# 300 mm wafer pod with load port

**Who needs it, and why**
- Chip factories carry wafers between tools in closed pods. Toolmakers need a port that takes a pod and opens it to the tool while room air stays out.
- Product: a front-opening pod for 25 wafers and a load port for the tool's front wall, sold as a set. 1,000 sets a year.

**Targets**
- Full pod: at most 10 kg, 430 mm wide and 400 mm deep. Moved by hoist or by hand; wafers visible from the aisle.
- A pod set down 8 mm off centres itself, then holds against a 100 N upward pull.
- Docking presses a trapped hand with at most 100 N, and stops for a hand anywhere in the closing gap.
- When open, the robot has the whole opening and 30 mm below it.
- A wafer that has slid out stops the door. A power cut drops nothing.

**Surroundings**
- Cleanroom, 15 to 30 °C. Pods are washed in deionised water, and purged with nitrogen in storage.
- Wafer charge drains to earth.
- Supply: 24 V DC, 200 W; dry air, 0.5 MPa.

**Fixed interfaces**
- SEMI E15.1: load plane 900 mm above the floor; 70 mm docking travel.
- SEMI E57: three pins, 12 mm across and 13 mm high, at x ±115, y 80 and x 0, y -120.
- SEMI E62: door 365 x 307 mm; two keys at x ±129, turning 90° with at least 0.5 N·m each; two 9 mm pins at (70, 105) and (-70, -105) from the door's centre.
- SEMI E47.1: wafers at 10 mm pitch; 142 mm square hoist flange, top 344 mm above the load plane.
- Tool wall: bay 750 x 1,560 mm; M8 threads at x ±210, heights 60 and 665, and x ±110, height 1,500.

**Maker**
- Plastics moulder with a metal shop. Dedicated tools only where stock cannot give the shape; assembly by hand.

# The design

## What the port has to do, in order

Settle the pod, hold it, pull it 70 mm to the wall, unlatch its door, take the door away, and reverse all of it. The load cases are:

- **Landing:** 10 kg with half as much again for the bump is about 150 N. Undocked, it acts 245 mm in front of the bulkhead: 37 N·m.
- **Shutting:** the gasket needs about 50 N (estimate) and 25 wafer springs about 35 N, so 85 N.
- **Trapped hand:** at most 100 N.

## Where the door goes, and other main choices

| Choice | Taken | Rejected | Why it loses |
|---|---|---|---|
| Door path | 50 mm into the tool, then 350 mm down | Sideways | A 365 mm door moved clear of its opening reaches about 550 mm from the centre; the bay ends at 375 |
| Lift and retract drives | Room side, below the wafers | Inside the tool | Greased guides and screw would run in the tool's clean air |
| Docking | 16 mm air cylinder | 20 mm cylinder, same 8 mm rod | Pulls 132 N at 0.5 MPa, over the hand limit |
| Pod body | Dissipative shell, clear rear window | One clear moulding | Clear polycarbonate does not drain charge |
| Wafer contact | Separate PEEK supports | Shelves moulded in the shell | Wafers would rub on polycarbonate, or the whole shell would need PEEK |

The drives' place has a price: the door arm needs a 36 x 420 mm slot in the bulkhead.

## Settling and holding the pod

Three radial V-grooves in the coupling plate sit on the three pins, which gives six contacts without play. Each groove is 11.5 mm to either side at its mouth and the pin's flat tip has a radius of 1.0 mm, so a pod about 10.5 mm aside still finds its pins.

A T-shaped clamp head turns 90° inside the plate and pulls down. Bore 20, rod 10: 236 mm² x 0.5 MPa = 118 N. The head tops out at 12.5 mm, under the 13 mm pins, and has 11 mm of room all round in its slot, so a misplaced pod does not land on it.

The stage runs on two size 15 guides. The cylinder docks by retracting: 151 mm² x 0.5 MPa = 75 N. The docked shell stands 1 mm from the port rim, and the tool's air flows out through that gap.

Two gussets carry the tray. Their upper screws sit 100 mm above the lower edge, so 37 N·m puts about 185 N on each M5, without counting the tray's own screws.

## Unlatching and removing the door

One air slide moves a slotted yoke 30 mm and turns both keys 90° through 21.2 mm levers. The lever arm is 15 mm at the ends of travel: 100 N x 15 mm / 2 = 0.75 N·m per key. If the slide's rod takes a quarter of the piston area, the return stroke still gives 0.57.

Inside the pod door each key turns a cam, and each cam draws two arms 15.6 mm. Latched, the tips reach almost 8 mm past the frame's inner face, right through its wall; drawn, they clear the frame by about as much. The cams rest 15° past dead centre, so a push on an arm cannot unlatch them. Ramps on the arms, 1.8 mm over 7, draw the door home.

The retract stroke follows from the gasket, which reaches 25.7 mm from the door's face toward the wafers. The bulkhead's back lies 19 mm from that face toward the tool, and its screw heads add 2.75 mm. That is 47.5 mm in all, so 50 clears by 2.5. The door's keying rib, to one side, reaches 28 mm but passes no screw head, and clears the bulkhead by 3. Closing uses the cylinder's full bore: 100 N against 85, before friction. The docking cylinder holds the stage against this push with only 75 N, so the arms' ramps must draw the door the rest of the way, at most 1.8 mm.

A ball screw with a servo motor lowers both doors. 350 mm brings their top edge 40 mm below the opening. A 10 mm lead can run backwards under load, so the motor has a brake.

## Keeping wafers still, clean and earthed

Shelves carry the wafers at their edges, with tips at least 250 mm apart for the robot's fork. On the door, 25 leaves press the wafers back. At 0.75 N/mm and 3 mm of preload, less about 1.1 mm of play and bow, each gives 1.4 N. The gasket's lip gives 0.8 of its 3.2 mm. Charge leaves through supports, shell, coupling plate and pins.

## Materials and processes

At 1,000 sets a year moulds pay for the pod's shapes. Most of the port is cut from stock; only its door's cover, status panel and pull are moulded. Whether folded sheet and a bought pull can replace these three has to be settled before their moulds are ordered.

| Pieces | Material | Process, and what it asks |
|---|---|---|
| Shell | PC ESD | Injection moulding; even 3.5 mm wall, core drawn through the door, four slides |
| Rear window, rear frame, top rails | PC | Injection moulding; draft, cored sections |
| Coupling plate, flange, grip, door housing, latch covers, port door's cover | PC ESD | Injection moulding; ribs in place of thick walls |
| Wafer supports, restraint | PEEK ESD | Injection moulding; no undercuts |
| Cams; arms and detents | PPS-GF40; acetal | Injection moulding |
| Gasket | FKM | Compression moulding; parting away from the sealing bead |
| Grip face (nickel plated), status panel, pull | ABS | Injection moulding |
| Bulkhead, tray, gussets, dock plate, port door, arm | Aluminium 6061-T6 | Laser-cut plate; only seats milled, holes drilled in jigs |
| Bars and blocks; skirts and ducts | 6061-T6; 6063-T6 | Sawn, milled, drilled |
| Sheet covers, housing sides, wing | Aluminium 5052-H32 | Laser and press brake; bend radius of one thickness |
| Port plate, frame, keepers, flags | Stainless 304 | Laser-cut; flags bent |
| Yoke | Phosphor bronze | Laser-cut; steel crank pins slide in it |
| Pins and keys; clamp head | Stainless 303 | Turned; milled |

Bought: guides, cylinders, slide table, ball screw, motor, sensors, valves, controller, purge grommets and RFID parts.

## Order of assembly

1. Weld the window to the shell and the rear frame to the window; fit supports, grommets, coupling plate, flange, rails and grip.
2. Fit gasket, restraint and detents to the door housing, lay in arms and cams, and screw on the covers. The finished door goes into the shell unlatched.
3. Build lift, retract unit and port door on the bulkhead.
4. Add wall panels, housing sides, tray and stage. Four set screws level the dock plate to the port door.
5. Wire, pipe and close the front cover.

## Check against the brief

| Target | Verdict |
|---|---|
| Pod at most 10 kg | To be tested; 3.2 kg of wafers and an estimated 4 to 5 kg of pod |
| 430 wide, 400 deep | Met: 390 mm over the shell's front rim, and 356 mm from there to the grip's face |
| Hoist, hand, visible wafers | Wafers show through the clear window; flange, side rails and rear grip are fitted. Their screws' hold, and the roof's sag on the hoist, estimated at 1.1 mm, are to be tested |
| Centres from 8 mm | Met by geometry, 10.5 mm; sliding to be tested |
| Holds 100 N upward | Met for a central pull: 118 N. Missed at the rear grip or at one side rail, where 100 N would tip the pod over two of its pins. The clamp needs a larger cylinder, for which the docking cylinder, 6 mm beside it, must move and the stage floor's opening must grow; the bore has to be worked out for an empty pod pulled at the far end of a rail, and the head and coupling plate must bear the added force |
| Hand pressed with at most 100 N | Met for the steady push: 75 N from the cylinder; the impact is to be tested |
| Stops for a hand anywhere in the gap | Met by geometry between pod and port rim; missed beside the stage. One beam would see only its own height, so a light curtain of 20 beams, 20 mm apart, looks across from 869 to 1,249 mm above the floor. The pod's frame ends at 1,240, and the 19 mm left above the sensor rails are too low for a hand. The curtain stands 12 mm before the port rim, which leaves the stage 12 mm to turn back in; that is to be tested. The pod itself cuts the curtain 11 mm before docking, so the right dock sensor mutes it for the last 14: the gap is then 15 mm, and a hand in it has already been seen. The port door's upper pin ends 0.5 mm behind the beams' line and shades part of one beam; whether the curtain bears that is to be tested. Up to 900 mm above the floor, the stage's sides pass 2 mm beside the curtain heads, whose fronts stand 15 mm before the beams: a hand that reaches in there from the side is nipped unseen, with up to 75 N. A fixed guard on each side must close that corner, forward to the undocked stage's end and above the flags |
| Opening and 30 mm below it free | Met: 40 mm |
| Slid-out wafer stops the door | Met: the beam trips at 30 mm; the lowered door's path starts at 40 |
| Power cut drops nothing | Brake fitted; to be tested. The lowered pod door hangs on the turned keys, so the valves must keep their positions without current; the valve terminal's type is still to be specified for that |
| Keys at least 0.5 N·m | To be tested: 0.75 one way and 0.57 back, both before friction |
| Fixed interfaces | Met as drawn: load plane 900 mm, docking travel 70; pins 12 x 13 mm at the given places; door 365 x 307, keys at ±129, 9 mm door pins at (70, 105) and (-70, -105); wafer pitch 10, flange 142 square at 344; bulkhead 750 x 1,560 with holes for all six M8 bolts. A keying lug on the door's edge would stand 2 mm outside its 365 mm, so a rib on the inner face, inside the gasket, keys the door. The pod's mouth lies 3.5 mm higher than the door's centre: upside down, the rib meets the mouth's lip and holds the door 3.1 mm out, more than the 1.8 that the arms' ramps can draw |
| 200 W | Met only with a limit set in the servo drive: 174 W counts the motor at its rated 150, without losses and peaks. The rest takes 24 W, which leaves 176 for the motor's input |
| Room air stays out | To be tested, at the docking gap and the arm's slot |
| Charge to earth | Not shown: the stage's greased guides and the anodised and painted joints are no sure path. An earthing lead from the dock plate to the controller's earth terminal must be added, then the whole path is to be tested |
| 15 to 30 °C | Met at the door pins: from 20 to 30 °C, polycarbonate grows about 0.1 mm more than aluminium over their 210 mm of height, and the sockets leave 0.2 |
| Washing, nitrogen purge | Four floor grommets fitted; drying and flow to be tested |

Open before release: the order of motions rests on the controller and its end sensors, with no mechanical catch; a fault analysis must show whether one is needed. The docked stage is held with less than the door's full closing force, so shutting relies on the ramps and is to be tested; if they fail to shut it, a lock must hold the docked stage. Accepted trade-offs: the port does not count wafers, and it has no purge nozzles of its own.

To the buyer: the model that follows still has the 20 mm clamp cylinder, and lacks the guards beside the stage and the dock plate's earthing lead. The set cannot be released until all three are put right, the clamp before the coupling plate's mould is ordered.

design.py (build123d, millimetres) builds the pieces and their assembly, and ends with product, the parts list, where each made piece names the folder of its shop programs. Its other words: bodies: what moves as one, the first standing still; joins: how the copies of a body hold; joints: a tree, each at 0 in the pose drawn; after: joints that move first; holds_by: the pair that keeps a setting, or hand, or load; stops: copies that meet at the end of a range; loops: pins that close a linkage; couples: gears, screws, belts and cables; cables: drawn only; order: each copy with the way it comes from, and how far; show: about six seconds of the product at work; stands: false if it is held, hung or bolted down; mounted: what a wall, door or bench holds; comes_out: pulls right out; along: threaded on before the wire is fixed; bends: pressed aside as the other moves; part_of: the larger machine; carries: the load of its use; yearly: how many are made in a year; spec: the ratings, loads, sizes and flows of such a product; turn: leaves its place by turning; aside: pushed off its place meanwhile. Part 1 of 4:

FILE: design.py
"""A 300 mm wafer pod (FOUP), docked and shut on its load port."""
import math
from typing import NamedTuple

from build123d import *

# Outlines are a diameter, (width, height), (width, height, corner radius) or a list of corners.

# Standard faces; y from the wafers' axis, heights on the pod from the pins' feet
LOAD_Z, DOCK_STROKE = 900, 70  # SEMI E15.1
PINS, PIN_D, PIN_H, GROOVE_Z = [(115, 80), (-115, 80), (0, -120)], 12, 13, 14.5  # SEMI E57
FACE_Y, DOOR, DOOR_Z = 166, (365, 307, 18), 166.5  # SEMI E62
KEY_X, KEY_SLOT, DOOR_PIN = 129, (5.3, 14), (70, 105)  # SEMI E62
KEY_STEM, KEY_HEAD, ROUND_SOCKET, LONG_SOCKET = 5, (13, 4), 9.2, (13.2, 9.2, 4.6)  # SEMI E62
KEY_NECK, LEAD_IN = 4.4, 0.7  # the heads turn behind a door face that is 1 short, and find slots that are 1 aside
WAFER_D, WAFER_T, WAFERS, WAFER_Z, SLOT_PITCH, SHELF_GAP = 300, 0.775, 25, 44, 10, 250  # SEMI E47.1
FLANGE_W, POD_H = 142, 344  # SEMI E47.1

# Pod
SHELL_T, SHELL_DRAFT, WALL = 3.5, 0.75, 2.5
ROOM, ROOM_Z, BACK_Y, POD_Z = (350, 284, 14), 170, -148, 172
ROOF_BOSS_Z, FLOOR_BOSS_Z, BASE_Z, BASE_T = 327, 12, 3, 3
ROOF_PITCH, WELD_H = 32, 1
FLANGE_BOSSES = [(x * ROOF_PITCH, y * ROOF_PITCH) for x in (-1, 1) for y in (-1, 1)]
RAIL_X, RAIL_BOSS_YS, RAIL_Z = 160, (-80, 100), 339
FLOOR_BOSSES = [(s * x, y) for s in (-1, 1) for x, y in ((150, -60), (150, 56), (38, -120))]
PURGE_PORTS = [(x, y) for x in (-140, 140) for y in (-110, 114)]
TAG_AT = (75, -122)
CLAMP_BAR, CLAMP_T, CLAMP_KEY, CAPTURE = (12, 44), 4.5, 1.5, 11  # a pod set down this far aside still clears the clamp's head
REAR_FRAME, FRAME_H, BEZEL, BEZEL_AT = (378, 336, 30), 13, (342, 306, 24), [(0, -7)]
PANEL_H, GRIP_H, GRIP_BOSS_H, GRIP_Z, GRIP_BOSSES, SPRUE_D = 17, 22, 15, 153, [(0, -80), (0, 30)], 6
SHELF_TIP, SHELF_ROOT, SHELF_T, SHELF_SLOPE, SLOT_R, SUPPORT_ARC = 134, 164, 2.2, 0.02, 151.5, 34
SUPPORT_Z = WAFER_Z + SLOT_PITCH * (WAFERS - 1) / 2 - SHELF_T / 2 - SHELF_SLOPE * (WAFER_D / 2 - SHELF_TIP)
SUPPORT_BOSSES, SUPPORT_PAD_X, SEAL_SEAT = [(y, z) for y in (-45, 35) for z in (-95, 95)], 178.5, 0.8

# Pod door; depths from its outer face
DOOR_T, CHANNEL, DOOR_LUG, DOOR_LUG_H, DOOR_LUG_AT = 20, (85, 276, 8), (20, 1.8), 8, [(85, 142)]
GASKET, GROOVE_W, GROOVE_H, GROOVE_AT, GASKET_NECK, GASKET_T, SQUEEZE = (352, 294, 11.5), 2, 3.7, 22.5, 1.1, 3.2, 0.25
SEAT_Y = FACE_Y - GROOVE_AT - GASKET_T * (1 - SQUEEZE)
CAM_D, CAM_AT, CRANK_R, CRANK_ANGLE, STOP_ANGLE, KEY_TURN = 62, 11.7, 22, 105, 150, 90
ARM_W, ARM_T, ARM_AT, ARM_REACH, RAMP = 20, 3, 14.4, 8, (7, 1.8)
ARM_WINDOW = (ARM_W + 0.6, ARM_T + 0.3)
ARM_WINDOWS = [(x, DOOR_T - WALL - ARM_WINDOW[1] / 2) for x in (-KEY_X, KEY_X)]
DETENT_X, DETENT_SPAN, DETENT_H = -33.5, 60, 6
DETENT_EYES = [(DETENT_X, s * DETENT_SPAN / 2) for s in (-1, 1)]
COVER_BOSSES, COVER_WELL = [(x, z) for x in (-70, 39) for z in (-130, 0, 130)], 3
STACK_Z = WAFER_Z + (SLOT_PITCH * (WAFERS - 1) + WAFER_T) / 2 - DOOR_Z
RESTRAINT_AT, RESTRAINT_T, LEAF_SPAN, PRELOAD, EYE_H = 14, 1.4, 72, 3, 4
RESTRAINT_EYES = [(x, STACK_Z + z) for x in (-30, 30) for z in (-131, 131)]

# Wall, centred on the port; heights from the floor
WALL_Y, BULKHEAD, BULKHEAD_T, PORT_Z, PORT_GAP = 175, (750, 1560), 10, LOAD_Z + DOOR_Z, 3
PANEL_T, FRAME_T, PLATE_T, RIM_T, KEEPER_T, STRIP_T, SHEET_T, WING_T = 6, 3, 2, 6, 4, 2, 2, 3
FRAME, FRAME_BORE, PLATE_FOOT, RIM_R = (650, 1350, 38), (524, 1297, 28), 857, 4
KEEPER_X, KEEPER_ZS, KEEPER_PITCH, NOTCH_Z = 244, (982, 1200), 56, 1086
TRIM_AT, SENSOR_Z, STATUS_Z, STATUS_H, SOCKET_AT, LOCK_AT = (-70, 1277), 1277, 1463, 14, (97, -49), (280, 1412)
SCREEN, SCREEN_Z = (284, 68, 2), 40
CURTAIN, CURTAIN_AT, CURTAIN_FOOT, CURTAIN_PITCH, PORT_H = (13, 396, 1), (223.5, 1059), 3, 372, DOOR[1] + 2 * PORT_GAP
LOW_BOLTS, TOP_BOLTS, BOLT_HOLE = [(210, 60), (210, 665)], [(110, 1500)], 9

# Tray, drive housing and stage
TRAY_Z, TRAY_T, TRAY_W, TRAY_FRONT, LEDGE_Y, SILL = 810, 12, 444, -211, -70, 16
HOUSING_W, HOUSING_Y, HOUSING_FOOT, COVER_H, PULL_Z, COVER_STRIP_X = 510, -38, 10, 794, 715, 240
DECK_Z = TRAY_Z + TRAY_T
GUSSET, GUSSET_X, GUSSET_T = (160, 120, 20), 205, 12
DUCT, DUCT_T, DUCT_END, SENSOR_RAIL, SENSOR_RAIL_Y, DOCK_SENSOR_L = (25, 20), 2, 173, (35, 8), 32, 66
GUIDE_H, RAIL_PITCH, RAIL_SINK, BLOCK_HOLES = 28, 60, 5.3, [(x, y) for x in (-13, 13) for y in (-13, 13)]  # size 15 linear guide
DOCK_RAIL_X, DOCK_RAIL_Y, DOCK_BLOCK_YS = 150, -10, (-90, 80)
STAGE_W, STAGE_FRONT, STAGE_BACK, STAGE_T, SKIRT_T, SKIRT_Z, CORNER_Y = 430, -212, 165, 10, 6, 842, -178
STAGE_Z = DECK_Z + GUIDE_H
FRONT_BAR, LAMP_Z, LAMP_SCREW_X, BOARD_PITCH, BOARD_T = (364, 22, 40), 874, -24, 68, 1.6
LENS, LENS_SEAT, LIGHT_SLOT, LIGHT_X = (58, 10, 5), 2, (43, 7, 3.5), 4.5
DARK_PLATE_AT, FLAG_Z, FLAG_PITCH, CORNER_PIN = (122.5, 861), 852, 90, (-25, -26)
FLAG_YS = (57, -60)  # the dock sensors see at y -17: the left flag when undocked, the right one for the last 14 of docking
ROD_X, ROD_H, LUG_Y, LUG, READER_X = 35, 11, -123, (30, 12, 26), 75
SEAT_SENSORS, CLAMP_LIFT, HARNESS_AT = [(75, 105), (-75, 105), (-75, -112)], 2, (-60, 60)
CLAMP_W, CLAMP_BORE, CLAMP_PORT_ZS, LAMP_PADS = 36, 20, (-21, -34), [(-22, 4.2), (-22, 0)]
LEDGE_X, JACK_YS, ANTENNA_BODY, STAGE_CLIP_YS = 199, (-125, 120), (48, 20, 3), (-60, -150)
SENSOR_LEAD = ((HOUSING_W - DUCT[0]) / 2, SENSOR_RAIL_Y - DOCK_SENSOR_L / 2)

# Door opener
PORT_DOOR_T, KEY_STROKE, RETRACT, DESCENT, SCREW_D, LEAD = 12, 30, 50, 350, 12, 10
LEVER_R, LEVER_AT, LEVER_T, KEY_FLAT, YOKE_Z = KEY_STROKE / math.sqrt(2), 13.1, 8, 3, 18
KEY_SLIDE, BARREL, EAR, TUBE_HOLE = (110, 36, 21), 20, 4, (-75, -28)
BLADE_T, CARRIAGE_Z, CARRIAGE_H, CARRIAGE_T, WEB_T, SADDLE_T = 20, 725, 120, 10, 12, 10
RETRACT_RAIL_Z, RETRACT_RAIL_Y, RETRACT_BLOCK_Y, RETRACT_LUG_Y, SHAFT_FLAT = 48, 52, 35, -29, 0.5
LIFT_RAIL_XS, LIFT_RAIL_Z, SCREW_X, SCREW_Y, BLOCK_T, PAD_T, MOTOR_Z, MOUNT_T = (-50, 120), 540, 76, 108, 16, 3, 236, 12
TOP_BEARING_Z = CARRIAGE_Z + CARRIAGE_H / 2 + PAD_T
LOW_BEARING_Z = CARRIAGE_Z - CARRIAGE_H / 2 - DESCENT - PAD_T
WEB_X, CARRIAGE_Y, SCREW_L = BLADE_T / 2 + SADDLE_T + GUIDE_H, WALL_Y - GUIDE_H, TOP_BEARING_Z - LOW_BEARING_Z
CONTROL_X, CONTROL_Z, VALVE_Z, GLAND_XS, GLAND_Z = -152, 400, 600, (-190, -150, -110, -70), 220

# Cable ways
WALL_LEAD_D, SENSOR_LEAD_D, HARNESS_D = 12, 6, 40
RISER_X, RISER_ZS, ARM_CLIP_YS = -260, (400, 800, 1170), (110, WALL_Y + 18)

# Reamed and bored seats, and threads with their pitch
PIN_SEAT, DOOR_PIN_SEAT, KEY_BORE, MOTOR_SEAT = 8, 6, 8, 30
CORNER_SEAT, CRANK_SEAT, BUSH_SEAT, BEARING_SEAT = 7.98, 4.98, 9.97, 21.99
SEAT_THREAD, GLAND_THREAD = (10, 1), (16, 1.5)

XY, CENTRE, SIDES = Plane.XY, [(0, 0)], (-1, 1)


def front(y, x=0, z=0):
    """An upright plane that faces the operator; its sketches read x, z."""
    return Plane((x, y, z), (1, 0, 0), (0, -1, 0))


def flank(x, y=0, z=0):
    """An upright plane that faces right; its sketches read y, z."""
    return Plane((x, y, z), (0, 1, 0), (1, 0, 0))


def level(z, x=0, y=0):
    return Plane((x, y, z))


def behind_wall(x, z):
    return front(WALL_Y + BULKHEAD_T, x, z).location * Rot(X=180)


def polar(radius, angle):
    return radius * math.cos(math.radians(angle)), radius * math.sin(math.radians(angle))


def both(*points):
    """The points and their mirror images, left first."""
    return [(s * x, y) for s in SIDES for x, y in points]


def row(count, pitch):
    return [(k - (count - 1) / 2) * pitch for k in range(count)]


def grown(outline, by):
    return outline + 2 * by if isinstance(outline, (int, float)) else (outline[0] + 2 * by, outline[1] + 2 * by, max(outline[2] + by, 0.5))


def spots(plane, points):
    return [plane.location * Pos(*point) for point in points]


def pad(plane, outline, depth, at=CENTRE, draft=0, edge=0, mode=Mode.ADD):
    """Extrudes an outline from a plane at each point; draft narrows it, and edge rounds its far end."""
    with BuildPart(mode=Mode.PRIVATE) as feature:
        with BuildSketch():
            if isinstance(outline, list):
                Polygon(*outline, align=None)
            elif not isinstance(outline, tuple):
                Circle(outline / 2)
            elif len(outline) == 2:
                Rectangle(*outline)
            elif 2 * outline[2] >= min(outline[:2]):
                SlotOverall(max(outline[:2]), min(outline[:2]), rotation=90 * (outline[1] > outline[0]))
            else:
                RectangleRounded(*outline)
        extrude(amount=abs(depth), dir=(0, 0, 1), taper=draft)
        if edge > 0:
            fillet(feature.edges().group_by(Axis.Z)[-1], edge)
    solid = feature.part if depth > 0 else feature.part.mirror(XY)
    add([spot * solid for spot in spots(plane, at)], mode=mode)


def cut(plane, outline, depth, at=CENTRE, draft=0, edge=0):
    pad(plane, outline, depth, at, draft, edge, Mode.SUBTRACT)


def rib(plane, bore, width, height, at=CENTRE, draft=0, mode=Mode.ADD):
    """A closed rib round an outline; bore and width are those at its root."""
    with BuildPart(mode=Mode.PRIVATE) as ring:
        pad(plane, grown(bore, width), height, at, draft)
        cut(plane.offset(height), grown(bore, abs(height) * math.tan(math.radians(draft))), -height, at, draft)
    add(ring.part, mode=mode)
    return ring.part


def hollow(wall, *steps):
    """Cores out pads, each (plane, outline, depth, at, draft, edge), from below."""
    for plane, outline, depth, at, draft, edge in steps:
        cut(plane.offset(-wall), grown(outline, -wall * math.tan(math.radians(45 - draft / 2))), depth, at, draft, edge - wall)


def well(plane, outline, depth, at, wall=WALL):
    """A drafted recess that keeps its wall."""
    pad(plane, grown(outline, wall), -depth - wall, at, draft=1)
    cut(plane, outline, -depth, at, draft=1)


def fold(start, along, length, angle, leg, t=SHEET_T):
    """A flange on sheet whose upper face is z = 0: its bend, of one thickness inside, runs along the edge with the sheet on its right."""
    hinge = Plane((*start, 0), (*along, 0), (0, 0, 1))
    with BuildSketch(Plane(hinge.origin, hinge.x_dir, hinge.y_dir), mode=Mode.PRIVATE) as section:
        Rectangle(length, t, align=Align.MIN)
    revolve(section.sketch, Axis((*start, t), (*along, 0)), angle)
    pad(Plane(hinge.location * Pos(Z=t) * Rot(X=angle) * Pos(Z=-t)), leg, -t)


def corners(x0, y0, x1, y1):
    return [(x0, y0), (x1, y0), (x1, y1), (x0, y1)]


def turned(*profile):
    """Revolves (radius, z) corners about the z axis."""
    with BuildSketch(Plane.XZ, mode=Mode.PRIVATE) as section:
        Polygon(*profile, align=None)
    revolve(section.sketch, Axis.Z)


# Where the pieces stand
POD = Pos(Z=LOAD_Z)
WINDOW = front(BACK_Y, z=LOAD_Z + POD_Z).location
GRIP = front(BACK_Y - PANEL_H, z=LOAD_Z + GRIP_Z).location
SUPPORTS = [Pos(Z=LOAD_Z + SUPPORT_Z) * Rot(Y=turn) for turn in (0, 180)]
RAILS = {s: Pos(s * RAIL_X, 0, LOAD_Z + RAIL_Z) for s in SIDES}
FLANGE, BASE = Pos(Z=LOAD_Z + POD_H), Pos(Z=LOAD_Z + BASE_Z)
POD_DOOR = front(FACE_Y, z=PORT_Z).location
LATCHES = [Rot(Z=turn) * Pos(X=KEY_X) for turn in (0, 180)]
ON_WALL = front(WALL_Y).location
RIM = front(WALL_Y - PLATE_T, z=PORT_Z).location
KEEPERS = [front(WALL_Y - PLATE_T, x, z).location * Rot(Z=180 * (x < 0)) for x, z in both(*[(KEEPER_X, z) for z in KEEPER_ZS])]
CURTAINS = [front(WALL_Y - PLATE_T - CURTAIN_FOOT, x, z).location * Rot(Z=180 * (x < 0)) for x, z in both(CURTAIN_AT)]
WAFER_SENSOR, REFLECTOR = behind_wall(0, PORT_Z + PORT_H / 2 + 11), Pos(0, WALL_Y + BULKHEAD_T / 2, PORT_Z - PORT_H / 2)
TRIM, POD_SENSOR = front(WALL_Y - PLATE_T, *TRIM_AT).location, front(WALL_Y - PLATE_T, z=SENSOR_Z).location
STATUS = front(WALL_Y - PANEL_T, z=STATUS_Z).location
STATUS_COVER = STATUS * Pos(0, SCREEN_Z, STATUS_H - SHEET_T)
TRAY, SILL_BAR = Pos(Z=TRAY_Z), Pos(0, TRAY_FRONT + SILL / 2, DECK_Z)
GUSSETS = [flank(s * GUSSET_X - GUSSET_T / 2, WALL_Y, TRAY_Z).location for s in SIDES]
TRAY_BAR, WING = front(TRAY_FRONT, z=TRAY_Z).location, Pos(-TRAY_W / 2, TRAY_FRONT, TRAY_Z)
DUCTS, SENSOR_RAILS, DOCK_SENSORS = ([Pos(s * (HOUSING_W - DUCT[0]) / 2, y, z) for s in SIDES] for y, z in (
    (LEDGE_Y, DECK_Z), ((SENSOR_RAIL_Y + DUCT_END) / 2, DECK_Z + DUCT[1]), (SENSOR_LEAD[1], DECK_Z + DUCT[1])))
SENSOR_RAILS, DOCK_SENSORS = ([left * Rot(Z=180), right] for left, right in (SENSOR_RAILS, DOCK_SENSORS))
HOUSING_SIDES = {s: flank(s * (HOUSING_W / 2 - SHEET_T), z=HOUSING_FOOT).location for s in SIDES}
COVER = front(HOUSING_Y, z=HOUSING_FOOT).location
COVER_STRIP = front(HOUSING_Y - SHEET_T, COVER_STRIP_X, HOUSING_FOOT).location
PULL = front(HOUSING_Y - SHEET_T, z=PULL_Z).location
DOCK_RAILS = [Pos(s * DOCK_RAIL_X, DOCK_RAIL_Y, DECK_Z) for s in SIDES]
DOCK_BLOCKS = [Pos(x, y, DECK_Z) for x, y in both(*[(DOCK_RAIL_X, y) for y in DOCK_BLOCK_YS])]
DOCK_CYLINDER, ROD_LUG = Pos(ROD_X, LUG_Y + LUG[1], DECK_Z + ROD_H), Pos(ROD_X, LUG_Y + LUG[1] / 2, STAGE_Z)
BUFFER, READER = (SILL_BAR * Pos(x, 0, SILL) for x in (ROD_X, READER_X))
STAGE_FLOOR, DOCK_PLATE = Pos(Z=STAGE_Z), Pos(Z=LOAD_Z - STAGE_T)
ANTENNA, JACKS = DOCK_PLATE * Pos(*TAG_AT), both(*[(LEDGE_X, y) for y in JACK_YS])
STAGE_CLIPS = [STAGE_FLOOR * Pos(LAMP_PADS[0][0], y, STAGE_T) for y in STAGE_CLIP_YS]
SKIRTS = {s: Pos(s * STAGE_W / 2, CORNER_Y, SKIRT_Z) for s in SIDES}
BAR, LAMP = Pos(0, STAGE_FRONT, STAGE_Z + STAGE_T), front(STAGE_FRONT + LENS_SEAT, z=LAMP_Z).location
BOARD = front(STAGE_FRONT + FRONT_BAR[1] + BOARD_T, z=LAMP_Z).location
DARK_PLATES = [front(STAGE_FRONT - SHEET_T / 2, x, z).location * Rot(Y=180 * (x < 0)) for x, z in both(DARK_PLATE_AT)]
FLAGS = [Pos(s * STAGE_W / 2, y, FLAG_Z + SHEET_T) * Rot(Z=90 - 90 * s) for s, y in zip(SIDES, FLAG_YS)]
CLAMP_HEAD = Pos(Z=LOAD_Z + BASE_Z + BASE_T + CLAMP_LIFT)
PORT_DOOR = front(FACE_Y + 0.5, z=PORT_Z).location
KEYS = [PORT_DOOR * Pos(X=s * KEY_X) for s in (1, -1)]
LEVERS = [key * Pos(Z=-LEVER_AT - LEVER_T) * Rot(Z=135) for key in KEYS]
DOOR_PINS = [(s * DOOR_PIN[0], s * DOOR_PIN[1]) for s in (1, -1)]
VACUUM_PORTS = [(x, z - 8) for x, z in DOOR_PINS]
DOOR_BACK = PORT_DOOR * Pos(0, YOKE_Z, -PORT_DOOR_T) * Rot(X=180)
YOKE = DOOR_BACK * Pos(-KEY_STROKE / 2, 0, KEY_SLIDE[2])
BLADE = flank(-BLADE_T / 2, z=CARRIAGE_Z).location
ON_WEB = Plane((WEB_X, 0, CARRIAGE_Z), (0, 0, 1), (-1, 0, 0)).location
RETRACT_RAILS, RETRACT_BLOCKS = ([ON_WEB * Pos(s * RETRACT_RAIL_Z, y) for s in SIDES] for y in (RETRACT_RAIL_Y, RETRACT_BLOCK_Y))
RETRACT_ROD, RETRACT_LUG = ON_WEB * Pos(0, RETRACT_LUG_Y + LUG[1], ROD_H), ON_WEB * Pos(0, RETRACT_LUG_Y + LUG[1] / 2, GUIDE_H)
RETRACT_CYLINDER, SADDLE = RETRACT_ROD * Pos(Y=RETRACT), ON_WEB * Pos(Z=GUIDE_H)
WEB, CARRIAGE = flank(WEB_X, CARRIAGE_Y - CARRIAGE_T, CARRIAGE_Z).location, front(CARRIAGE_Y, z=CARRIAGE_Z).location
LIFT_RAILS, LIFT_BLOCKS = ([front(WALL_Y, x, z).location for x in LIFT_RAIL_XS] for z in (LIFT_RAIL_Z, CARRIAGE_Z))
LIFT_SENSORS = [front(WALL_Y, SCREW_X, z).location for z in (LOW_BEARING_Z + 12, TOP_BEARING_Z - 12)]
BEARINGS = [Pos(SCREW_X, SCREW_Y, LOW_BEARING_Z), Pos(SCREW_X, SCREW_Y, TOP_BEARING_Z) * Rot(Y=180)]
BALL_NUT, MOTOR = Pos(SCREW_X, SCREW_Y, CARRIAGE_Z), Pos(SCREW_X, SCREW_Y, MOTOR_Z)
COUPLING_SEATS = [front(-10, z=z).location for z in (21, 37)]
CONTROLLER, VALVES = (front(WALL_Y, CONTROL_X, z).location for z in (CONTROL_Z, VALVE_Z))

# Screws: each set is listed once, and gives the holes of every piece that it passes.
# Set screws, and machine screws in what moves, go in with thread locker
KINDS = {"ISO4762": "Cap screw", "ISO7380": "Button screw", "ISO10642": "Countersunk screw", "TAPPING": "Tapping screw"}
CLEARANCE, COUNTERBORE, PITCH = {2.9: 3.3, 3: 3.4, 4: 4.5, 4.2: 4.6, 5: 5.5}, {4: 8, 5: 10}, {3: 0.5, 4: 0.7, 5: 0.8}
SCREWS = {}


class Screws(NamedTuple):
    kind: str
    d: float
    length: float
    grip: float
    sink: float
    seats: list
    names: list


def screws(spec, places, points, height, grip, sink=0, below=False):
    """Screws at the points of each place, on the face at that height, through grip into their thread; sink: a counterbore."""
    kind, size = spec.split()
    places = places if isinstance(places, list) else [places]
    seats = [Location(place) * Pos(*point, height) * Rot(X=180 * below) for place in places for point in points]
    copies = SCREWS.setdefault(spec, [])
    names = [f"{KINDS[kind]} {size}-{len(copies) + k + 1}" for k in range(len(seats))]
    copies += [seat * Pos(Z=-sink) for seat in seats]
    return Screws(kind, *map(float, size.lstrip("M").split("x")), grip, sink, seats, names)


def drill(place, sets, profile):
    for fixing in sets:
        with BuildPart(mode=Mode.PRIVATE) as hole:
            turned(*profile(fixing))
        add([place.inverse() * seat * hole.part for seat in fixing.seats], mode=Mode.SUBTRACT)


def clear(place, *sets):
    """Clearance holes, with their countersinks or counterbores, in the piece that stands at place."""
    def profile(s):
        r, head = CLEARANCE[s.d] / 2, 1.12 * s.d + 0.1
        mouth = [(head, 0), (r, r - head)] if s.kind == "ISO10642" else [(r, 0)]
        if s.sink:
            mouth = [(COUNTERBORE[s.d] / 2, 0), (COUNTERBORE[s.d] / 2, -s.sink), (r, -s.sink)]
        return (0, 0), *mouth, (r, -s.grip), (0, -s.grip)
    drill(place, sets, profile)


def tap(place, *sets, depth=None):
    """Tapped holes, or pilot holes for tapping screws; depth takes them further, or through."""
    def profile(s):
        r, draft = (round(0.8 * s.d, 1) / 2 + 0.05, 0.01) if s.kind == "TAPPING" else (s.d / 2, 0)
        end = s.grip + depth if depth else s.sink + s.length + 3 * PITCH[s.d]
        return (0, -s.grip), (r, -s.grip), (r - draft * (end - s.grip), -end), (0, -end)
    drill(place, sets, profile)


def cylinder_ears(stroke):
    return 22, stroke + 25


def cylinder_ports(stroke):
    return 28, stroke + 36


TAP_L, TAP_S = "TAPPING 4.2x13", "TAPPING 2.9x9.5"
GRIP_SCREWS = screws(TAP_L, GRIP, GRIP_BOSSES, GRIP_BOSS_H + WALL, WALL)
SUPPORT_SCREWS = screws("TAPPING 4.2x16", [p * flank(0).location for p in SUPPORTS], SUPPORT_BOSSES, SUPPORT_PAD_X, 4.5)
FLANGE_SCREWS = screws(TAP_L, POD, FLANGE_BOSSES, ROOF_BOSS_Z + BASE_T, BASE_T)
RAIL_SCREWS = screws(TAP_L, POD, both(*[(RAIL_X, y) for y in RAIL_BOSS_YS]), ROOF_BOSS_Z + WALL, WALL)
BASE_SCREWS = screws(TAP_L, POD, FLOOR_BOSSES, FLOOR_BOSS_Z - WALL, WALL, below=True)
LATCH_SCREWS = screws(TAP_S, [POD_DOOR * p for p in LATCHES], COVER_BOSSES, COVER_WELL, WALL, below=True)

PLATE_SCREWS = screws("ISO7380 M4x10", ON_WALL, [(-185, 1284), (-168, 1284), (-125, 1266), (130, 1280), *both(
    (243, 1260), (245, 904), (221, NOTCH_Z), *[(x, NOTCH_Z + s * z) for x, z in ((243, 39), (224, 25)) for s in SIDES])], PLATE_T, PLATE_T)
FRAME_SCREWS = screws("ISO7380 M4x10", ON_WALL, both((295, 1315), (280, 724), (312, 644), (295, 120)), FRAME_T, FRAME_T)
PANEL_SCREWS = screws("ISO7380 M4x16", ON_WALL, both((357, 1420), (357, 1211), (357, 560), (357, 120)), PANEL_T, PANEL_T)
RIM_SCREWS = screws("ISO10642 M4x16", RIM, both((197, 110), (197, -110)), RIM_T, RIM_T + PLATE_T)
KEEPER_SCREWS = screws("ISO7380 M4x16", KEEPERS, [(0, z) for z in row(2, KEEPER_PITCH)], KEEPER_T, KEEPER_T + PLATE_T)
CURTAIN_SCREWS = screws("ISO7380 M4x10", CURTAINS, [(16.5, z) for z in row(2, CURTAIN_PITCH)], 0, CURTAIN_FOOT + PLATE_T)
TRIM_SCREWS = screws("ISO7380 M5x12", TRIM, [(-14, 2)], STRIP_T, STRIP_T + PLATE_T)
SENSOR_SCREWS = screws("ISO7380 M3x10", POD_SENSOR, [(0, 13), (27, 5)], 3, 3 + PLATE_T)
WAFER_SENSOR_SCREWS = screws("ISO7380 M3x8", WAFER_SENSOR, both((17, 0)), 2, 2)
STATUS_SCREWS = screws("ISO7380 M4x20", STATUS_COVER, both((130, 24), (130, -24)), SHEET_T, STATUS_H)

TRAY_SCREWS = screws("ISO7380 M5x20", ON_WALL, [(x, TRAY_Z + TRAY_T / 2) for x in row(4, 130)], -BULKHEAD_T, BULKHEAD_T, below=True)
GUSSET_SCREWS = screws("ISO7380 M5x20", ON_WALL, both((GUSSET_X, TRAY_Z - 20), (GUSSET_X, TRAY_Z - 100)), -BULKHEAD_T, BULKHEAD_T, below=True)
DECK_SCREWS = screws("ISO4762 M5x20", TRAY, both((GUSSET_X, WALL_Y - 50), (GUSSET_X, WALL_Y - 140)), TRAY_T, TRAY_T)
HOUSING_SCREWS = screws("ISO7380 M4x10", ON_WALL, both((238, 80), (238, 420), (238, 760)), SHEET_T, SHEET_T)
COVER_SCREWS = screws("ISO7380 M4x10", front(HOUSING_Y), [(-180, 739), (-180, 120)], SHEET_T, 2 * SHEET_T)
STRIP_SCREWS = screws("ISO7380 M4x10", front(HOUSING_Y), [(COVER_STRIP_X, z) for z in (724, 608, 120)], 2 * SHEET_T, 3 * SHEET_T)
CLINCH_NUTS = [seat * Pos(Z=-s.grip) * Rot(X=180) for s in (COVER_SCREWS, STRIP_SCREWS) for seat in s.seats]
PULL_SCREWS = screws(TAP_S, PULL, both((44, 0)), -SHEET_T, SHEET_T, below=True)
SILL_SCREWS = screws("ISO4762 M4x20", SILL_BAR, both((120, 0)), -TRAY_T, TRAY_T, below=True)
TRAY_BAR_SCREWS = screws("ISO4762 M4x10", TRAY_BAR, [(x, 16) for x in row(3, 185)], 6, 6, sink=4)
WING_SCREWS = screws("ISO7380 M4x10", WING, [(10, 35), (10, 115)], -WING_T, WING_T, below=True)
DUCT_SCREWS = screws("ISO4762 M4x30", SENSOR_RAILS, [(0, y) for y in row(2, 100)], SENSOR_RAIL[1], SENSOR_RAIL[1] + DUCT[1], sink=4.5)
DOCK_SENSOR_SCREWS = screws("ISO4762 M4x30", DOCK_SENSORS, [(0, y) for y in row(2, 44)], SENSOR_RAIL[1], SENSOR_RAIL[1] + DUCT[1], sink=4.5)
DOCK_RAIL_SCREWS = screws("ISO4762 M4x16", DOCK_RAILS, [(0, y) for y in row(6, RAIL_PITCH)], 15, 15, sink=RAIL_SINK)
CYLINDER_SCREWS = screws("ISO4762 M4x10", DOCK_CYLINDER, both(*[(17, y) for y in cylinder_ears(DOCK_STROKE)]), EAR - ROD_H, EAR)
BUFFER_SCREWS = screws("ISO4762 M4x16", [BUFFER, READER], CENTRE, 10, 10, sink=4.5)
ROD_SCREWS = screws("ISO4762 M4x16", DOCK_CYLINDER * front(0).location, CENTRE, LUG[1], LUG[1], sink=4.5)
LUG_SCREWS = screws("ISO4762 M4x16", ROD_LUG, both((10, 0)), STAGE_T, STAGE_T)
DOCK_BLOCK_SCREWS = screws("ISO4762 M4x14", DOCK_BLOCKS, BLOCK_HOLES, GUIDE_H + STAGE_T, STAGE_T)
LEDGE_HOLES = both((LEDGE_X, -140), (LEDGE_X, 0), (LEDGE_X, 135))
FLOOR_SCREWS = screws("ISO10642 M4x16", STAGE_FLOOR, LEDGE_HOLES, 0, STAGE_T, below=True)
DOCK_PLATE_SCREWS = screws("ISO10642 M4x16", DOCK_PLATE, LEDGE_HOLES, STAGE_T, STAGE_T)
ON_SKIRTS = [flank(s * STAGE_W / 2).location * Rot(X=90 - 90 * s) for s in SIDES]
SKIRT_SCREWS = screws("ISO7380 M4x16", [p * Pos(Y=s * (STAGE_Z + STAGE_T / 2)) for p, s in zip(ON_SKIRTS, SIDES)], [(-166, 0)], 0, SKIRT_T)
FLAG_SCREWS = screws("ISO7380 M3x8", [p * flank(0).location for p in FLAGS], [(y, 11) for y in row(2, FLAG_PITCH)], SHEET_T, SHEET_T)
CORNER_SCREWS = screws("ISO4762 M4x20", front(STAGE_FRONT), both((205, 864), (205, 886)), 0, CORNER_Y - STAGE_FRONT, sink=22)
BAR_SCREWS = screws("ISO4762 M4x40", BAR, both((50, 12), (120, 12)), FRONT_BAR[2], FRONT_BAR[2], sink=7)
DARK_PLATE_HOLES = [(x, 3.5) for x in (-30, 14, 31)]
DARK_PLATE_SCREWS = screws("ISO7380 M3x8", front(STAGE_FRONT), both(*[(DARK_PLATE_AT[0] + x, DARK_PLATE_AT[1] + z) for x, z in DARK_PLATE_HOLES]), SHEET_T, SHEET_T)
LENS_SCREWS = screws("ISO7380 M3x8", LAMP, [(LAMP_SCREW_X, 0)], 3, 3)
BOARD_SCREWS = screws("ISO7380 M3x8", BOARD, [(x, 0) for x in row(2, BOARD_PITCH)], 0, BOARD_T, below=True)
CLAMP_SCREWS = screws("ISO10642 M4x16", DOCK_PLATE, [(13, 13), (-13, -13)], STAGE_T, STAGE_T)
HEAD_SCREWS = screws("ISO10642 M4x16", CLAMP_HEAD, CENTRE, CLAMP_T, CLAMP_T - CLAMP_KEY)
ANTENNA_SCREWS = screws("ISO7380 M4x10", ANTENNA, both((36, 0)), -3, 3, below=True)

LIFT_RAIL_SCREWS = screws("ISO4762 M4x16", LIFT_RAILS, [(0, z) for z in row(8, RAIL_PITCH)], 15, 15, sink=RAIL_SINK)
LIFT_BLOCK_SCREWS = screws("ISO4762 M4x14", LIFT_BLOCKS, BLOCK_HOLES, GUIDE_H + CARRIAGE_T, CARRIAGE_T)
WEB_SCREWS = screws("ISO10642 M5x20", CARRIAGE, [(WEB_X + WEB_T / 2, z) for z in row(3, 48)], 0, CARRIAGE_T, below=True)
NUT_SCREWS = screws("ISO10642 M5x20", flank(WEB_X, SCREW_Y, CARRIAGE_Z), both((14, 15), (14, -15)), 0, WEB_T, below=True)
BEARING_SCREWS = screws("ISO7380 M5x20", front(WALL_Y, SCREW_X), both((15, LOW_BEARING_Z - BLOCK_T / 2), (15, TOP_BEARING_Z + BLOCK_T / 2)), -BULKHEAD_T, BULKHEAD_T, below=True)
MOUNT_SCREWS = screws("ISO4762 M5x20", front(WALL_Y, SCREW_X), both((15, MOTOR_Z + MOUNT_T / 2)), -BULKHEAD_T, BULKHEAD_T, below=True)
MOTOR_SCREWS = screws("ISO4762 M4x20", MOTOR, [polar(23, 45), polar(23, 225)], MOUNT_T, MOUNT_T)
LIFT_SENSOR_SCREWS = screws("ISO4762 M4x30", LIFT_SENSORS, [(8, 0)], GUIDE_H - 2, GUIDE_H - 2, sink=4.5)
RETRACT_RAIL_SCREWS = screws("ISO4762 M4x16", RETRACT_RAILS, [(0, y) for y in row(3, RAIL_PITCH)], 15, 15, sink=RAIL_SINK)
RETRACT_BLOCK_SCREWS = screws("ISO4762 M4x14", RETRACT_BLOCKS, BLOCK_HOLES, GUIDE_H + SADDLE_T, SADDLE_T)
RETRACT_SCREWS = screws("ISO4762 M4x10", RETRACT_CYLINDER, both(*[(17, y) for y in cylinder_ears(RETRACT)]), EAR - ROD_H, EAR)
RETRACT_ROD_SCREWS = screws("ISO4762 M4x16", RETRACT_ROD * front(0).location, CENTRE, LUG[1], LUG[1], sink=4.5)
RETRACT_LUG_SCREWS = screws("ISO4762 M4x16", RETRACT_LUG, both((10, 0)), SADDLE_T, SADDLE_T)
BLADE_SCREWS = screws("ISO4762 M5x30", SADDLE, both((20, -2), (20, 56)), SADDLE_T + BLADE_T, BLADE_T)
DOOR_SCREWS = screws("ISO10642 M5x20", PORT_DOOR, [(0, z) for z in (-135, -100, -65)], 0, PORT_DOOR_T)
KEY_SLIDE_SCREWS = screws("ISO4762 M4x10", DOOR_BACK, both((45, KEY_SLIDE[1] / 2 + 6), (45, -KEY_SLIDE[1] / 2 - BARREL - 6)), EAR, EAR)
YOKE_SCREWS = screws("ISO7380 M4x10", YOKE, both((25, 10), (25, -10)), 4, 4)
DOOR_COVER_SCREWS = screws("ISO7380 M4x8", DOOR_BACK * Pos(Y=-BARREL / 2), both((150, 55), (150, -55)), 2, 2)
CONTROL_SCREWS = screws("ISO7380 M4x10", CONTROLLER, both((55, 100), (55, -100)), 2, 2)
VALVE_SCREWS = screws("ISO7380 M4x10", VALVES, both((63, 0)), 2, 2)


# The pod
def make_shell():
    mouth, door = front(SEAT_Y, z=ROOM_Z), front(FACE_Y, z=DOOR_Z)
    lean = math.radians(SHELL_DRAFT)
    roof, floor = ROOM_Z + ROOM[1] / 2 - 5, ROOM_Z - ROOM[1] / 2 + 5
    with BuildPart() as shell:
        pad(mouth, grown(ROOM, SHELL_T), SEAT_Y - BACK_Y, draft=SHELL_DRAFT)
        pad(door, grown(DOOR, 0.5 + SHELL_T), FACE_Y - SEAT_Y + SHELL_T, draft=1)  # door frame
        pad(front(FACE_Y, z=POD_Z), (390, 336, 20), 3)
        pad(level(roof), 9.5, ROOF_BOSS_Z - roof, FLANGE_BOSSES + both(*[(RAIL_X, y) for y in RAIL_BOSS_YS]), draft=1)
        # Ribs carry the flange's load out to the walls: hung by it, a full pod sags 1.1
        pad(level(roof), (280, 2.6), ROOF_BOSS_Z - 0.5 - roof, [(0, y) for y in row(5, ROOF_PITCH)], draft=0.5)
        pad(level(roof), (2.6, 268), ROOF_BOSS_Z - 0.5 - roof, [(x, 0) for x in row(3, ROOF_PITCH)], draft=0.5)
        pad(level(floor), 9.5, FLOOR_BOSS_Z - floor, FLOOR_BOSSES, draft=1)
        pad(level(floor), 24, FLOOR_BOSS_Z - floor, PURGE_PORTS, draft=1)
        for s in SIDES:
            side = Plane((s * (ROOM[0] / 2 + SHELL_T - SEAT_Y * math.tan(lean)), 0, 0), (s * math.sin(lean), math.cos(lean), 0), (s * math.cos(lean), -math.sin(lean), 0))
            rib(side, (252, 234, 8), 2, 1.5, [(8, s * 165)])  # reliefs
            rib(side, (58, 204, 16), 2, 2.5, [(96, s * 168)])
            cut(side, (156, 104, 6), 3, [(52, s * 157)])
            rib(side, (154, 102, 5), 2, 2.5, [(52, s * 157)])
            rib(side, (56, 52, 5), 2, 1.5, [(52, s * 164)])
            pad(flank(s * SUPPORT_PAD_X, z=SUPPORT_Z), 11, -s * 5, SUPPORT_BOSSES)
        cut(mouth, ROOM, SEAT_Y - BACK_Y, draft=SHELL_DRAFT)
        cut(door, grown(DOOR, 0.5), FACE_Y - SEAT_Y, draft=1)
        for s in SIDES:
            cut(level(DOOR_Z + s * (DOOR[1] / 2 - 1)), (ARM_W + 2, ARM_T + 0.5), s * 6, both((KEY_X, FACE_Y - ARM_AT - ARM_T / 2 - 0.15)))  # latch slots
            cut(flank(s * SUPPORT_PAD_X, z=SUPPORT_Z), CLEARANCE[4.2], -s * 8, SUPPORT_BOSSES)
            cut(flank(s * SUPPORT_PAD_X, z=SUPPORT_Z), 6.7, -s * SEAL_SEAT, SUPPORT_BOSSES)  # for the O-rings under the heads
        cut(level(FLOOR_BOSS_Z), 18, floor - FLOOR_BOSS_Z, PURGE_PORTS)
        tap(POD, FLANGE_SCREWS, RAIL_SCREWS, depth=12)
        tap(POD, BASE_SCREWS, depth=14)
    return shell.part


def make_rear_frame():
    rim = (level(-8), REAR_FRAME, 8 + FRAME_H, CENTRE, 1.5, 6)
    with BuildPart() as frame:
        pad(*rim)
        hollow(SHELL_T, rim)
        cut(level(FRAME_H - SHELL_T), grown(BEZEL, 0.3), SHELL_T, BEZEL_AT)
        cut(level(FRAME_H), (40, 9, 2), -1, [(x, 154) for x in row(5, 62)])
        cut(level(FRAME_H), (6, 26, 2), -1, both((177, 70), (177, -115)))
        cut(level(FRAME_H), (20, 6), -1, both((REAR_FRAME[0] / 2 - 4, 114)), draft=20)
        pad(level(FRAME_H - SHELL_T), (1.5, 260), -WELD_H, both((176, 0)), draft=15)  # weld beads
        pad(level(FRAME_H - SHELL_T), (300, 1.5), -WELD_H, [(0, 152)], draft=15)
    return frame.part


def make_rear_window():
    panel, joint = level(PANEL_H), grown(ROOM, -(SEAT_Y - BACK_Y) * math.tan(math.radians(SHELL_DRAFT)))
    middle, flange = [(0, ROOM_Z - POD_Z)], FRAME_H - SHELL_T - WELD_H
    steps = [(XY, (362, 318, 24), flange, middle, 1.5, 0),  # flange under the frame
             (level(flange), BEZEL, FRAME_H + 1 - flange, BEZEL_AT, 1, 0),
             (level(FRAME_H + 1), grown(BEZEL, -1.7), PANEL_H - FRAME_H - 1, BEZEL_AT, 30, 0),
             (panel, (130, 262, 8), 5, both((94, -9)), 45, 0),  # panes
             (panel, (50, 20, 6), 6, [(0, -146)], 25, 0),  # foot
             (panel, (32, 18, 5), 6, [(0, 120)], 5, 0)]  # catch
    with BuildPart() as window:
        for step in steps:
            pad(*step)
        outside = window.part
        hollow(SHELL_T, *steps)
        add(outside & rib(level(24), grown(joint, -1.5), 4.3, WELD_H - 24, middle, 0.75, Mode.PRIVATE))  # weld rib
        # The bead melts down 0.5 in welding; the tongue locates the window and traps the flash, away from the wafers
        rib(level(WELD_H), grown(joint, 0.9), 1.5, -WELD_H, middle, 15)
        rib(level(WELD_H), grown(joint, -1.1), 1, -WELD_H - 2, middle)
        rib(panel, (42, 36, 7), 2, 2.5, [(0, 122)])
        bosses = [(x, z + GRIP_Z - POD_Z) for x, z in GRIP_BOSSES]
        pad(panel, 9, GRIP_BOSS_H, bosses, draft=1)
        pad(panel, SPRUE_D, GRIP_BOSS_H, draft=2)  # stub of the sprue, under the grip
        tap(WINDOW, GRIP_SCREWS, depth=GRIP_BOSS_H)
    return window.part


def make_grip():
    body = (XY, (48, 232, 9), GRIP_H, CENTRE, 2, 3.5)
    with BuildPart() as grip:
        pad(*body)
        hollow(WALL, body)
        well(level(GRIP_H), 9.5, GRIP_H - GRIP_BOSS_H - WALL, GRIP_BOSSES)
        clear(GRIP, GRIP_SCREWS)
    return grip.part


def make_grip_face():
    with BuildPart() as face:
        pad(XY, (41, 167, 1.5), 1.5, [(0, -17.5)], draft=5)
        pad(level(1.5), (40, 145, 3), 1.2, [(0, -28)], draft=60)
    return face.part


RAIL_BAND, RAIL_SHOULDER = (level(-30), (42, 260, 6), 30, [(6, 6)], 1, 4), (level(-52), (48, 74, 7), 57, [(6, -91)], 1, 4)


def make_top_rail(side):
    slope = level(5, y=-92).rotated((20, 0, 0))
    with BuildPart(mode=Mode.PRIVATE) as skin:
        pad(slope, (100, 120), -WALL)
    with BuildPart() as rail:
        pad(*RAIL_BAND)
        pad(*RAIL_SHOULDER)
        outside = rail.part
        hollow(WALL, RAIL_BAND, RAIL_SHOULDER)
        add(outside & skin.part)
        split(bisect_by=slope, keep=Keep.BOTTOM)  # the shoulder falls toward the rear frame
        well(level(5), 10, 5 + RAIL_Z - ROOF_BOSS_Z - WALL, [(0, RAIL_BOSS_YS[0])])
        well(XY, 10, RAIL_Z - ROOF_BOSS_Z - WALL, [(0, RAIL_BOSS_YS[1])])
        cut(level(-62), corners(-30, -140, 21.7, 150), 40, draft=1)  # clears the roof
        cut(level(-55), corners(0, -70, 25, -40), 25, draft=1)
        cut(flank(15), [(-50, -31), (112, -31), (110, -14), (-48, -14)], 20)  # finger slot, past the centre of mass
        if side < 0:
            mirror(about=Plane.YZ, mode=Mode.REPLACE)
        clear(RAILS[side], RAIL_SCREWS)
    return rail.part


def make_lifting_flange():
    with BuildPart() as flange:
        pad(XY, (FLANGE_W, FLANGE_W, 10), -BASE_T)  # SEMI E47.1 robotic flange
        for turn in range(0, 360, 90):
            notches = [(0, 0), (30, 0)] if turn == 0 else CENTRE  # for centring; the second one marks the door's side
            cut(Plane(Rot(Z=turn)), [(-7, FLANGE_W / 2 + 1), (0, FLANGE_W / 2 - 6), (7, FLANGE_W / 2 + 1)], -BASE_T, notches)
        well(XY, (90, 90, 8), POD_H - ROOF_BOSS_Z - BASE_T, CENTRE, BASE_T)
        cut(XY, 38, ROOF_BOSS_Z - POD_H)
        turned((0, -12), (5.5, -12), (17.5, 0), (20.3, 0), (20.6, ROOF_BOSS_Z - POD_H), (17.9, ROOF_BOSS_Z - POD_H), (17.6, -4), (6.6, -15), (0, -15))  # takes the hoist's cone
        clear(FLANGE, FLANGE_SCREWS)
    return flange.part


def make_coupling_plate():
    def grooves(height, wall, mode):
        for x, y in PINS:
            radius = math.hypot(x, y)
            length = 0.2 * radius + 18 + 2 * wall
            with Locations(Rot(Z=math.degrees(math.atan2(y, x))) * Pos(X=0.9 * radius + 5) * Rot(X=90)):
                Wedge(length, height, 2 * height, 1, height, length - 1, height, align=(Align.CENTER, Align.MIN, Align.CENTER), mode=mode)

    outline, apex, rib_h, slot = (340, 274, 25), GROOVE_Z - BASE_Z, 16, grown((*CLAMP_BAR, 0), CAPTURE)[:2]
    rib_x, rib_y = CLAMP_BAR[1] / 2 + 4, slot[1] / 2 + 4
    with BuildPart() as plate:
        pad(XY, outline, BASE_T)
        rib(level(BASE_T), grown(outline, -WALL), WALL, rib_h, draft=1)
        pad(level(BASE_T), (2, outline[1] - 3), rib_h, both((rib_x, 0)), draft=0.5)  # carry the clamp's pull to the pins
        pad(level(BASE_T), (outline[0] - 3, 2), rib_h, [(0, y) for y in (-PINS[0][1], -rib_y, rib_y, PINS[0][1])], draft=0.5)
        pad(XY, (8, 2), BASE_T + rib_h, both(*[(outline[0] / 2 + 2, y) for y in (10, rib_y, 105)]), draft=0.5)  # fins on the rim
        grooves(apex + BASE_T * math.sqrt(2), BASE_T, Mode.ADD)
        grooves(apex, 0, Mode.SUBTRACT)  # SEMI E57
        well(Plane(Rot(X=180)), 10, FLOOR_BOSS_Z - BASE_Z - WALL, [(x, -y) for x, y in FLOOR_BOSSES])
        rib(level(BASE_T), (24, 4.2, 1), 1.5, 3, [TAG_AT])
        cut(XY, 19, BASE_T, PURGE_PORTS)  # smaller than the grommets' flanges, which it keeps in
        cut(XY, (*slot, 3), BASE_T)  # hold-down slot; the underside is flat, and presses the seat sensors
        clear(BASE, BASE_SCREWS)
    return plate.part


def make_wafer_support():
    inner, outer, root_t = SLOT_R, SLOT_R + WALL, SHELF_T / 2 + SHELF_SLOPE * (SHELF_ROOT - SHELF_TIP)
    stop = WAFER_D / 2 / math.cos(math.radians(3))
    with BuildPart(mode=Mode.PRIVATE) as room:
        pad(level(-140), 2 * inner + 2, 280)
        pad(level(-140), corners(0, 0, inner + 1, 70), 280)
    with BuildPart(mode=Mode.PRIVATE) as shelf:
        with BuildSketch(Plane.XZ.rotated((0, 0, -SUPPORT_ARC))):
            Polygon((SHELF_TIP, -SHELF_T / 2), (SHELF_ROOT, -root_t), (SHELF_ROOT, root_t), (SHELF_TIP, SHELF_T / 2), align=None)
        revolve(revolution_arc=SUPPORT_ARC + 20)
        add(room.part, mode=Mode.INTERSECT)
        split(bisect_by=flank(SHELF_GAP / 2))  # room for the robot's fork
    with BuildPart() as support:
        pad(flank(140), 9.5, 40, SUPPORT_BOSSES, draft=1)
        split(bisect_by=Plane((ROOM[0] / 2, SEAT_Y, 0), z_dir=(*polar(1, 180 - SHELL_DRAFT), 0)))
        add(room.part, mode=Mode.SUBTRACT)
        tap(SUPPORTS[0], SUPPORT_SCREWS, depth=34)
        with BuildSketch():
            with BuildLine():
                Polyline((inner, 0), (inner, 60), (outer, 60), (outer, 0))
                CenterArc((0, 0), outer, 0, -SUPPORT_ARC)
                Polyline(polar(outer, -SUPPORT_ARC), polar(stop + 3, -45), polar(stop, -45), polar(inner, -SUPPORT_ARC))  # backstop
                CenterArc((0, 0), inner, 0, -SUPPORT_ARC)
            make_face()
        extrude(amount=128, both=True)
        with Locations(*[(0, 0, z) for z in row(WAFERS, SLOT_PITCH)]):
            add(shelf.part)
    return support.part


def make_door_housing():
    floor = level(DOOR_T - WALL)
    with BuildPart() as door:
        pad(XY, DOOR, DOOR_T, draft=1)
        pad(level(DOOR_T), DOOR_LUG, DOOR_LUG_H, DOOR_LUG_AT, draft=1)  # the door fits one way up only: upside down, this meets the lip of the pod's mouth
        cut(XY, grown(DOOR, -WALL), DOOR_T - WALL, draft=1)
        well(level(DOOR_T), CHANNEL, DOOR_T - WALL, CENTRE)
        rib(level(DOOR_T), grown(GASKET, -1.5), GROOVE_W + 3, GROOVE_AT - DOOR_T, draft=1)
        rib(level(GROOVE_AT), GASKET, GROOVE_W, -GROOVE_H, draft=0.5, mode=Mode.SUBTRACT)  # grips the gasket's foot
        pad(level(WALL), (1.8, 260), RESTRAINT_AT - WALL, both((LEAF_SPAN / 2 + 1, STACK_Z)), draft=0.5)  # ledges under the restraint's rails
        pad(level(WALL), 5, RESTRAINT_AT - WALL, RESTRAINT_EYES, draft=1)
        pad(level(RESTRAINT_AT), 3.08, EYE_H, RESTRAINT_EYES)
        for latch in LATCHES:
            plane = Plane(latch * floor.location)
            pad(plane, 7, COVER_WELL + 2 * WALL - DOOR_T, COVER_BOSSES, draft=1)
            pad(plane, (1.8, 90), -5, both((ARM_W / 2 + 1.2, 98), (ARM_W / 2 + 1.2, -98)), draft=1)  # arm guides
            pad(plane, 3.08, -DETENT_H, DETENT_EYES)
        for s in SIDES:
            cut(front(s * (DOOR[1] / 2 + 1)), ARM_WINDOW, s * 5, ARM_WINDOWS)
        tap(POD_DOOR, LATCH_SCREWS, depth=DOOR_T - COVER_WELL - 2 * WALL)
    return door.part

def make_latch_cover(socket):
    inside, pin = level(WALL), [(DOOR_PIN[0] - KEY_X, DOOR_PIN[1])]
    with BuildPart() as cover:
        pad(XY, grown(DOOR, -WALL - 0.3), WALL, [(-KEY_X, 0)])
        split(bisect_by=flank(CHANNEL[0] / 2 + WALL + 0.3 - KEY_X))
        rib(inside, 19.3, 2, 6, draft=1)  # the cam's journal
        stop = Plane(inside.location * Rot(Z=STOP_ANGLE) * Pos(X=CRANK_R))
        pad(stop, 4, ARM_AT - WALL - 0.5, draft=0.5)  # the cam's stop
        pad(stop, (2, 12), CAM_AT - WALL - 0.3, draft=0.5)  # and its buttress
        pad(inside, (16, 1.8), ARM_AT - WALL - 0.2, [(0, -120), (0, 120)], draft=1)  # keep the arms down
        pad(inside, (7, 1.8), DOOR_T - 2 * WALL - DETENT_H - 0.1, DETENT_EYES, draft=1)  # keep the detent on its pins
        pad(inside, grown(socket, 2.2), 12, pin, draft=1)
        cut(XY, socket, 12, pin)  # SEMI E62 registration hole or slot
        well(Plane(Rot(X=180)), 6.5, COVER_WELL, COVER_BOSSES)
        rib(level(COVER_WELL + WALL), 6.9, 1.5, 2, [COVER_BOSSES[0], COVER_BOSSES[-1]])  # spigots on two bosses locate the cover
        cut(XY, KEY_SLOT, WALL)
        cut(XY, (KEY_SLOT[0] + 2 * LEAD_IN, KEY_SLOT[1] + 2 * LEAD_IN), 1.5, draft=30)
        clear(POD_DOOR * LATCHES[0], LATCH_SCREWS)
    return cover.part


def make_latch_cam():
    hub = CAM_AT - WALL - 0.3
    with BuildPart() as cam:
        with BuildSketch():
            Circle(CAM_D / 2)
            SlotArc(Edge.make_circle(CRANK_R, XY, STOP_ANGLE + 0.5, STOP_ANGLE + KEY_TURN - 0.5), 4.3, mode=Mode.SUBTRACT)
            with Locations(*[polar(CAM_D / 2 + 1.3, 180 + turn) for turn in (0, KEY_TURN)]):
                Circle(2.5, mode=Mode.SUBTRACT)  # detent notches
        extrude(amount=WALL)
        rib(XY, 15, 2, -hub, draft=0.5)
        pad(XY, (9.3, 16, 1), -hub, draft=0.5)
        cut(level(-hub), (*KEY_SLOT, 0.4), hub, draft=0.5)
        cut(level(-hub), (KEY_SLOT[0] + 2 * LEAD_IN, KEY_SLOT[1] + 1), 1.5, draft=30)
        pad(level(WALL), 4, ARM_T, [polar(CRANK_R, CRANK_ANGLE + turn) for turn in (0, 180)])
    return cam.part


def make_latch_arm():
    (start, height), (end, _) = polar(CRANK_R, CRANK_ANGLE), polar(CRANK_R, CRANK_ANGLE - KEY_TURN)
    tip, slot = DOOR[1] / 2 + ARM_REACH, [((start + end) / 2, height)]
    with BuildPart() as arm:
        pad(flank(-ARM_W / 2), [(height, 0), (tip - RAMP[0], 0), (tip, RAMP[1]), (tip, ARM_T), (height, ARM_T)], ARM_W)  # the ramp draws the door home
        pad(XY, (end - start + 11, 10.2, 2), ARM_T, slot)
        cut(XY, (end - start + 5, 4.3, 2.15), ARM_T, slot)
    return arm.part


def make_detent():
    eyes = [(0, z) for z in row(2, DETENT_SPAN)]
    with BuildPart() as detent:
        pad(XY, (1.4, DETENT_SPAN), -DETENT_H, draft=0.5)
        pad(XY, 6, -DETENT_H, eyes, draft=0.5)
        pad(XY, 4, -DETENT_H, [(-DETENT_X - CAM_D / 2 - 0.6, 0)], draft=0.5)
        cut(XY, 3, -DETENT_H, eyes)
    return detent.part
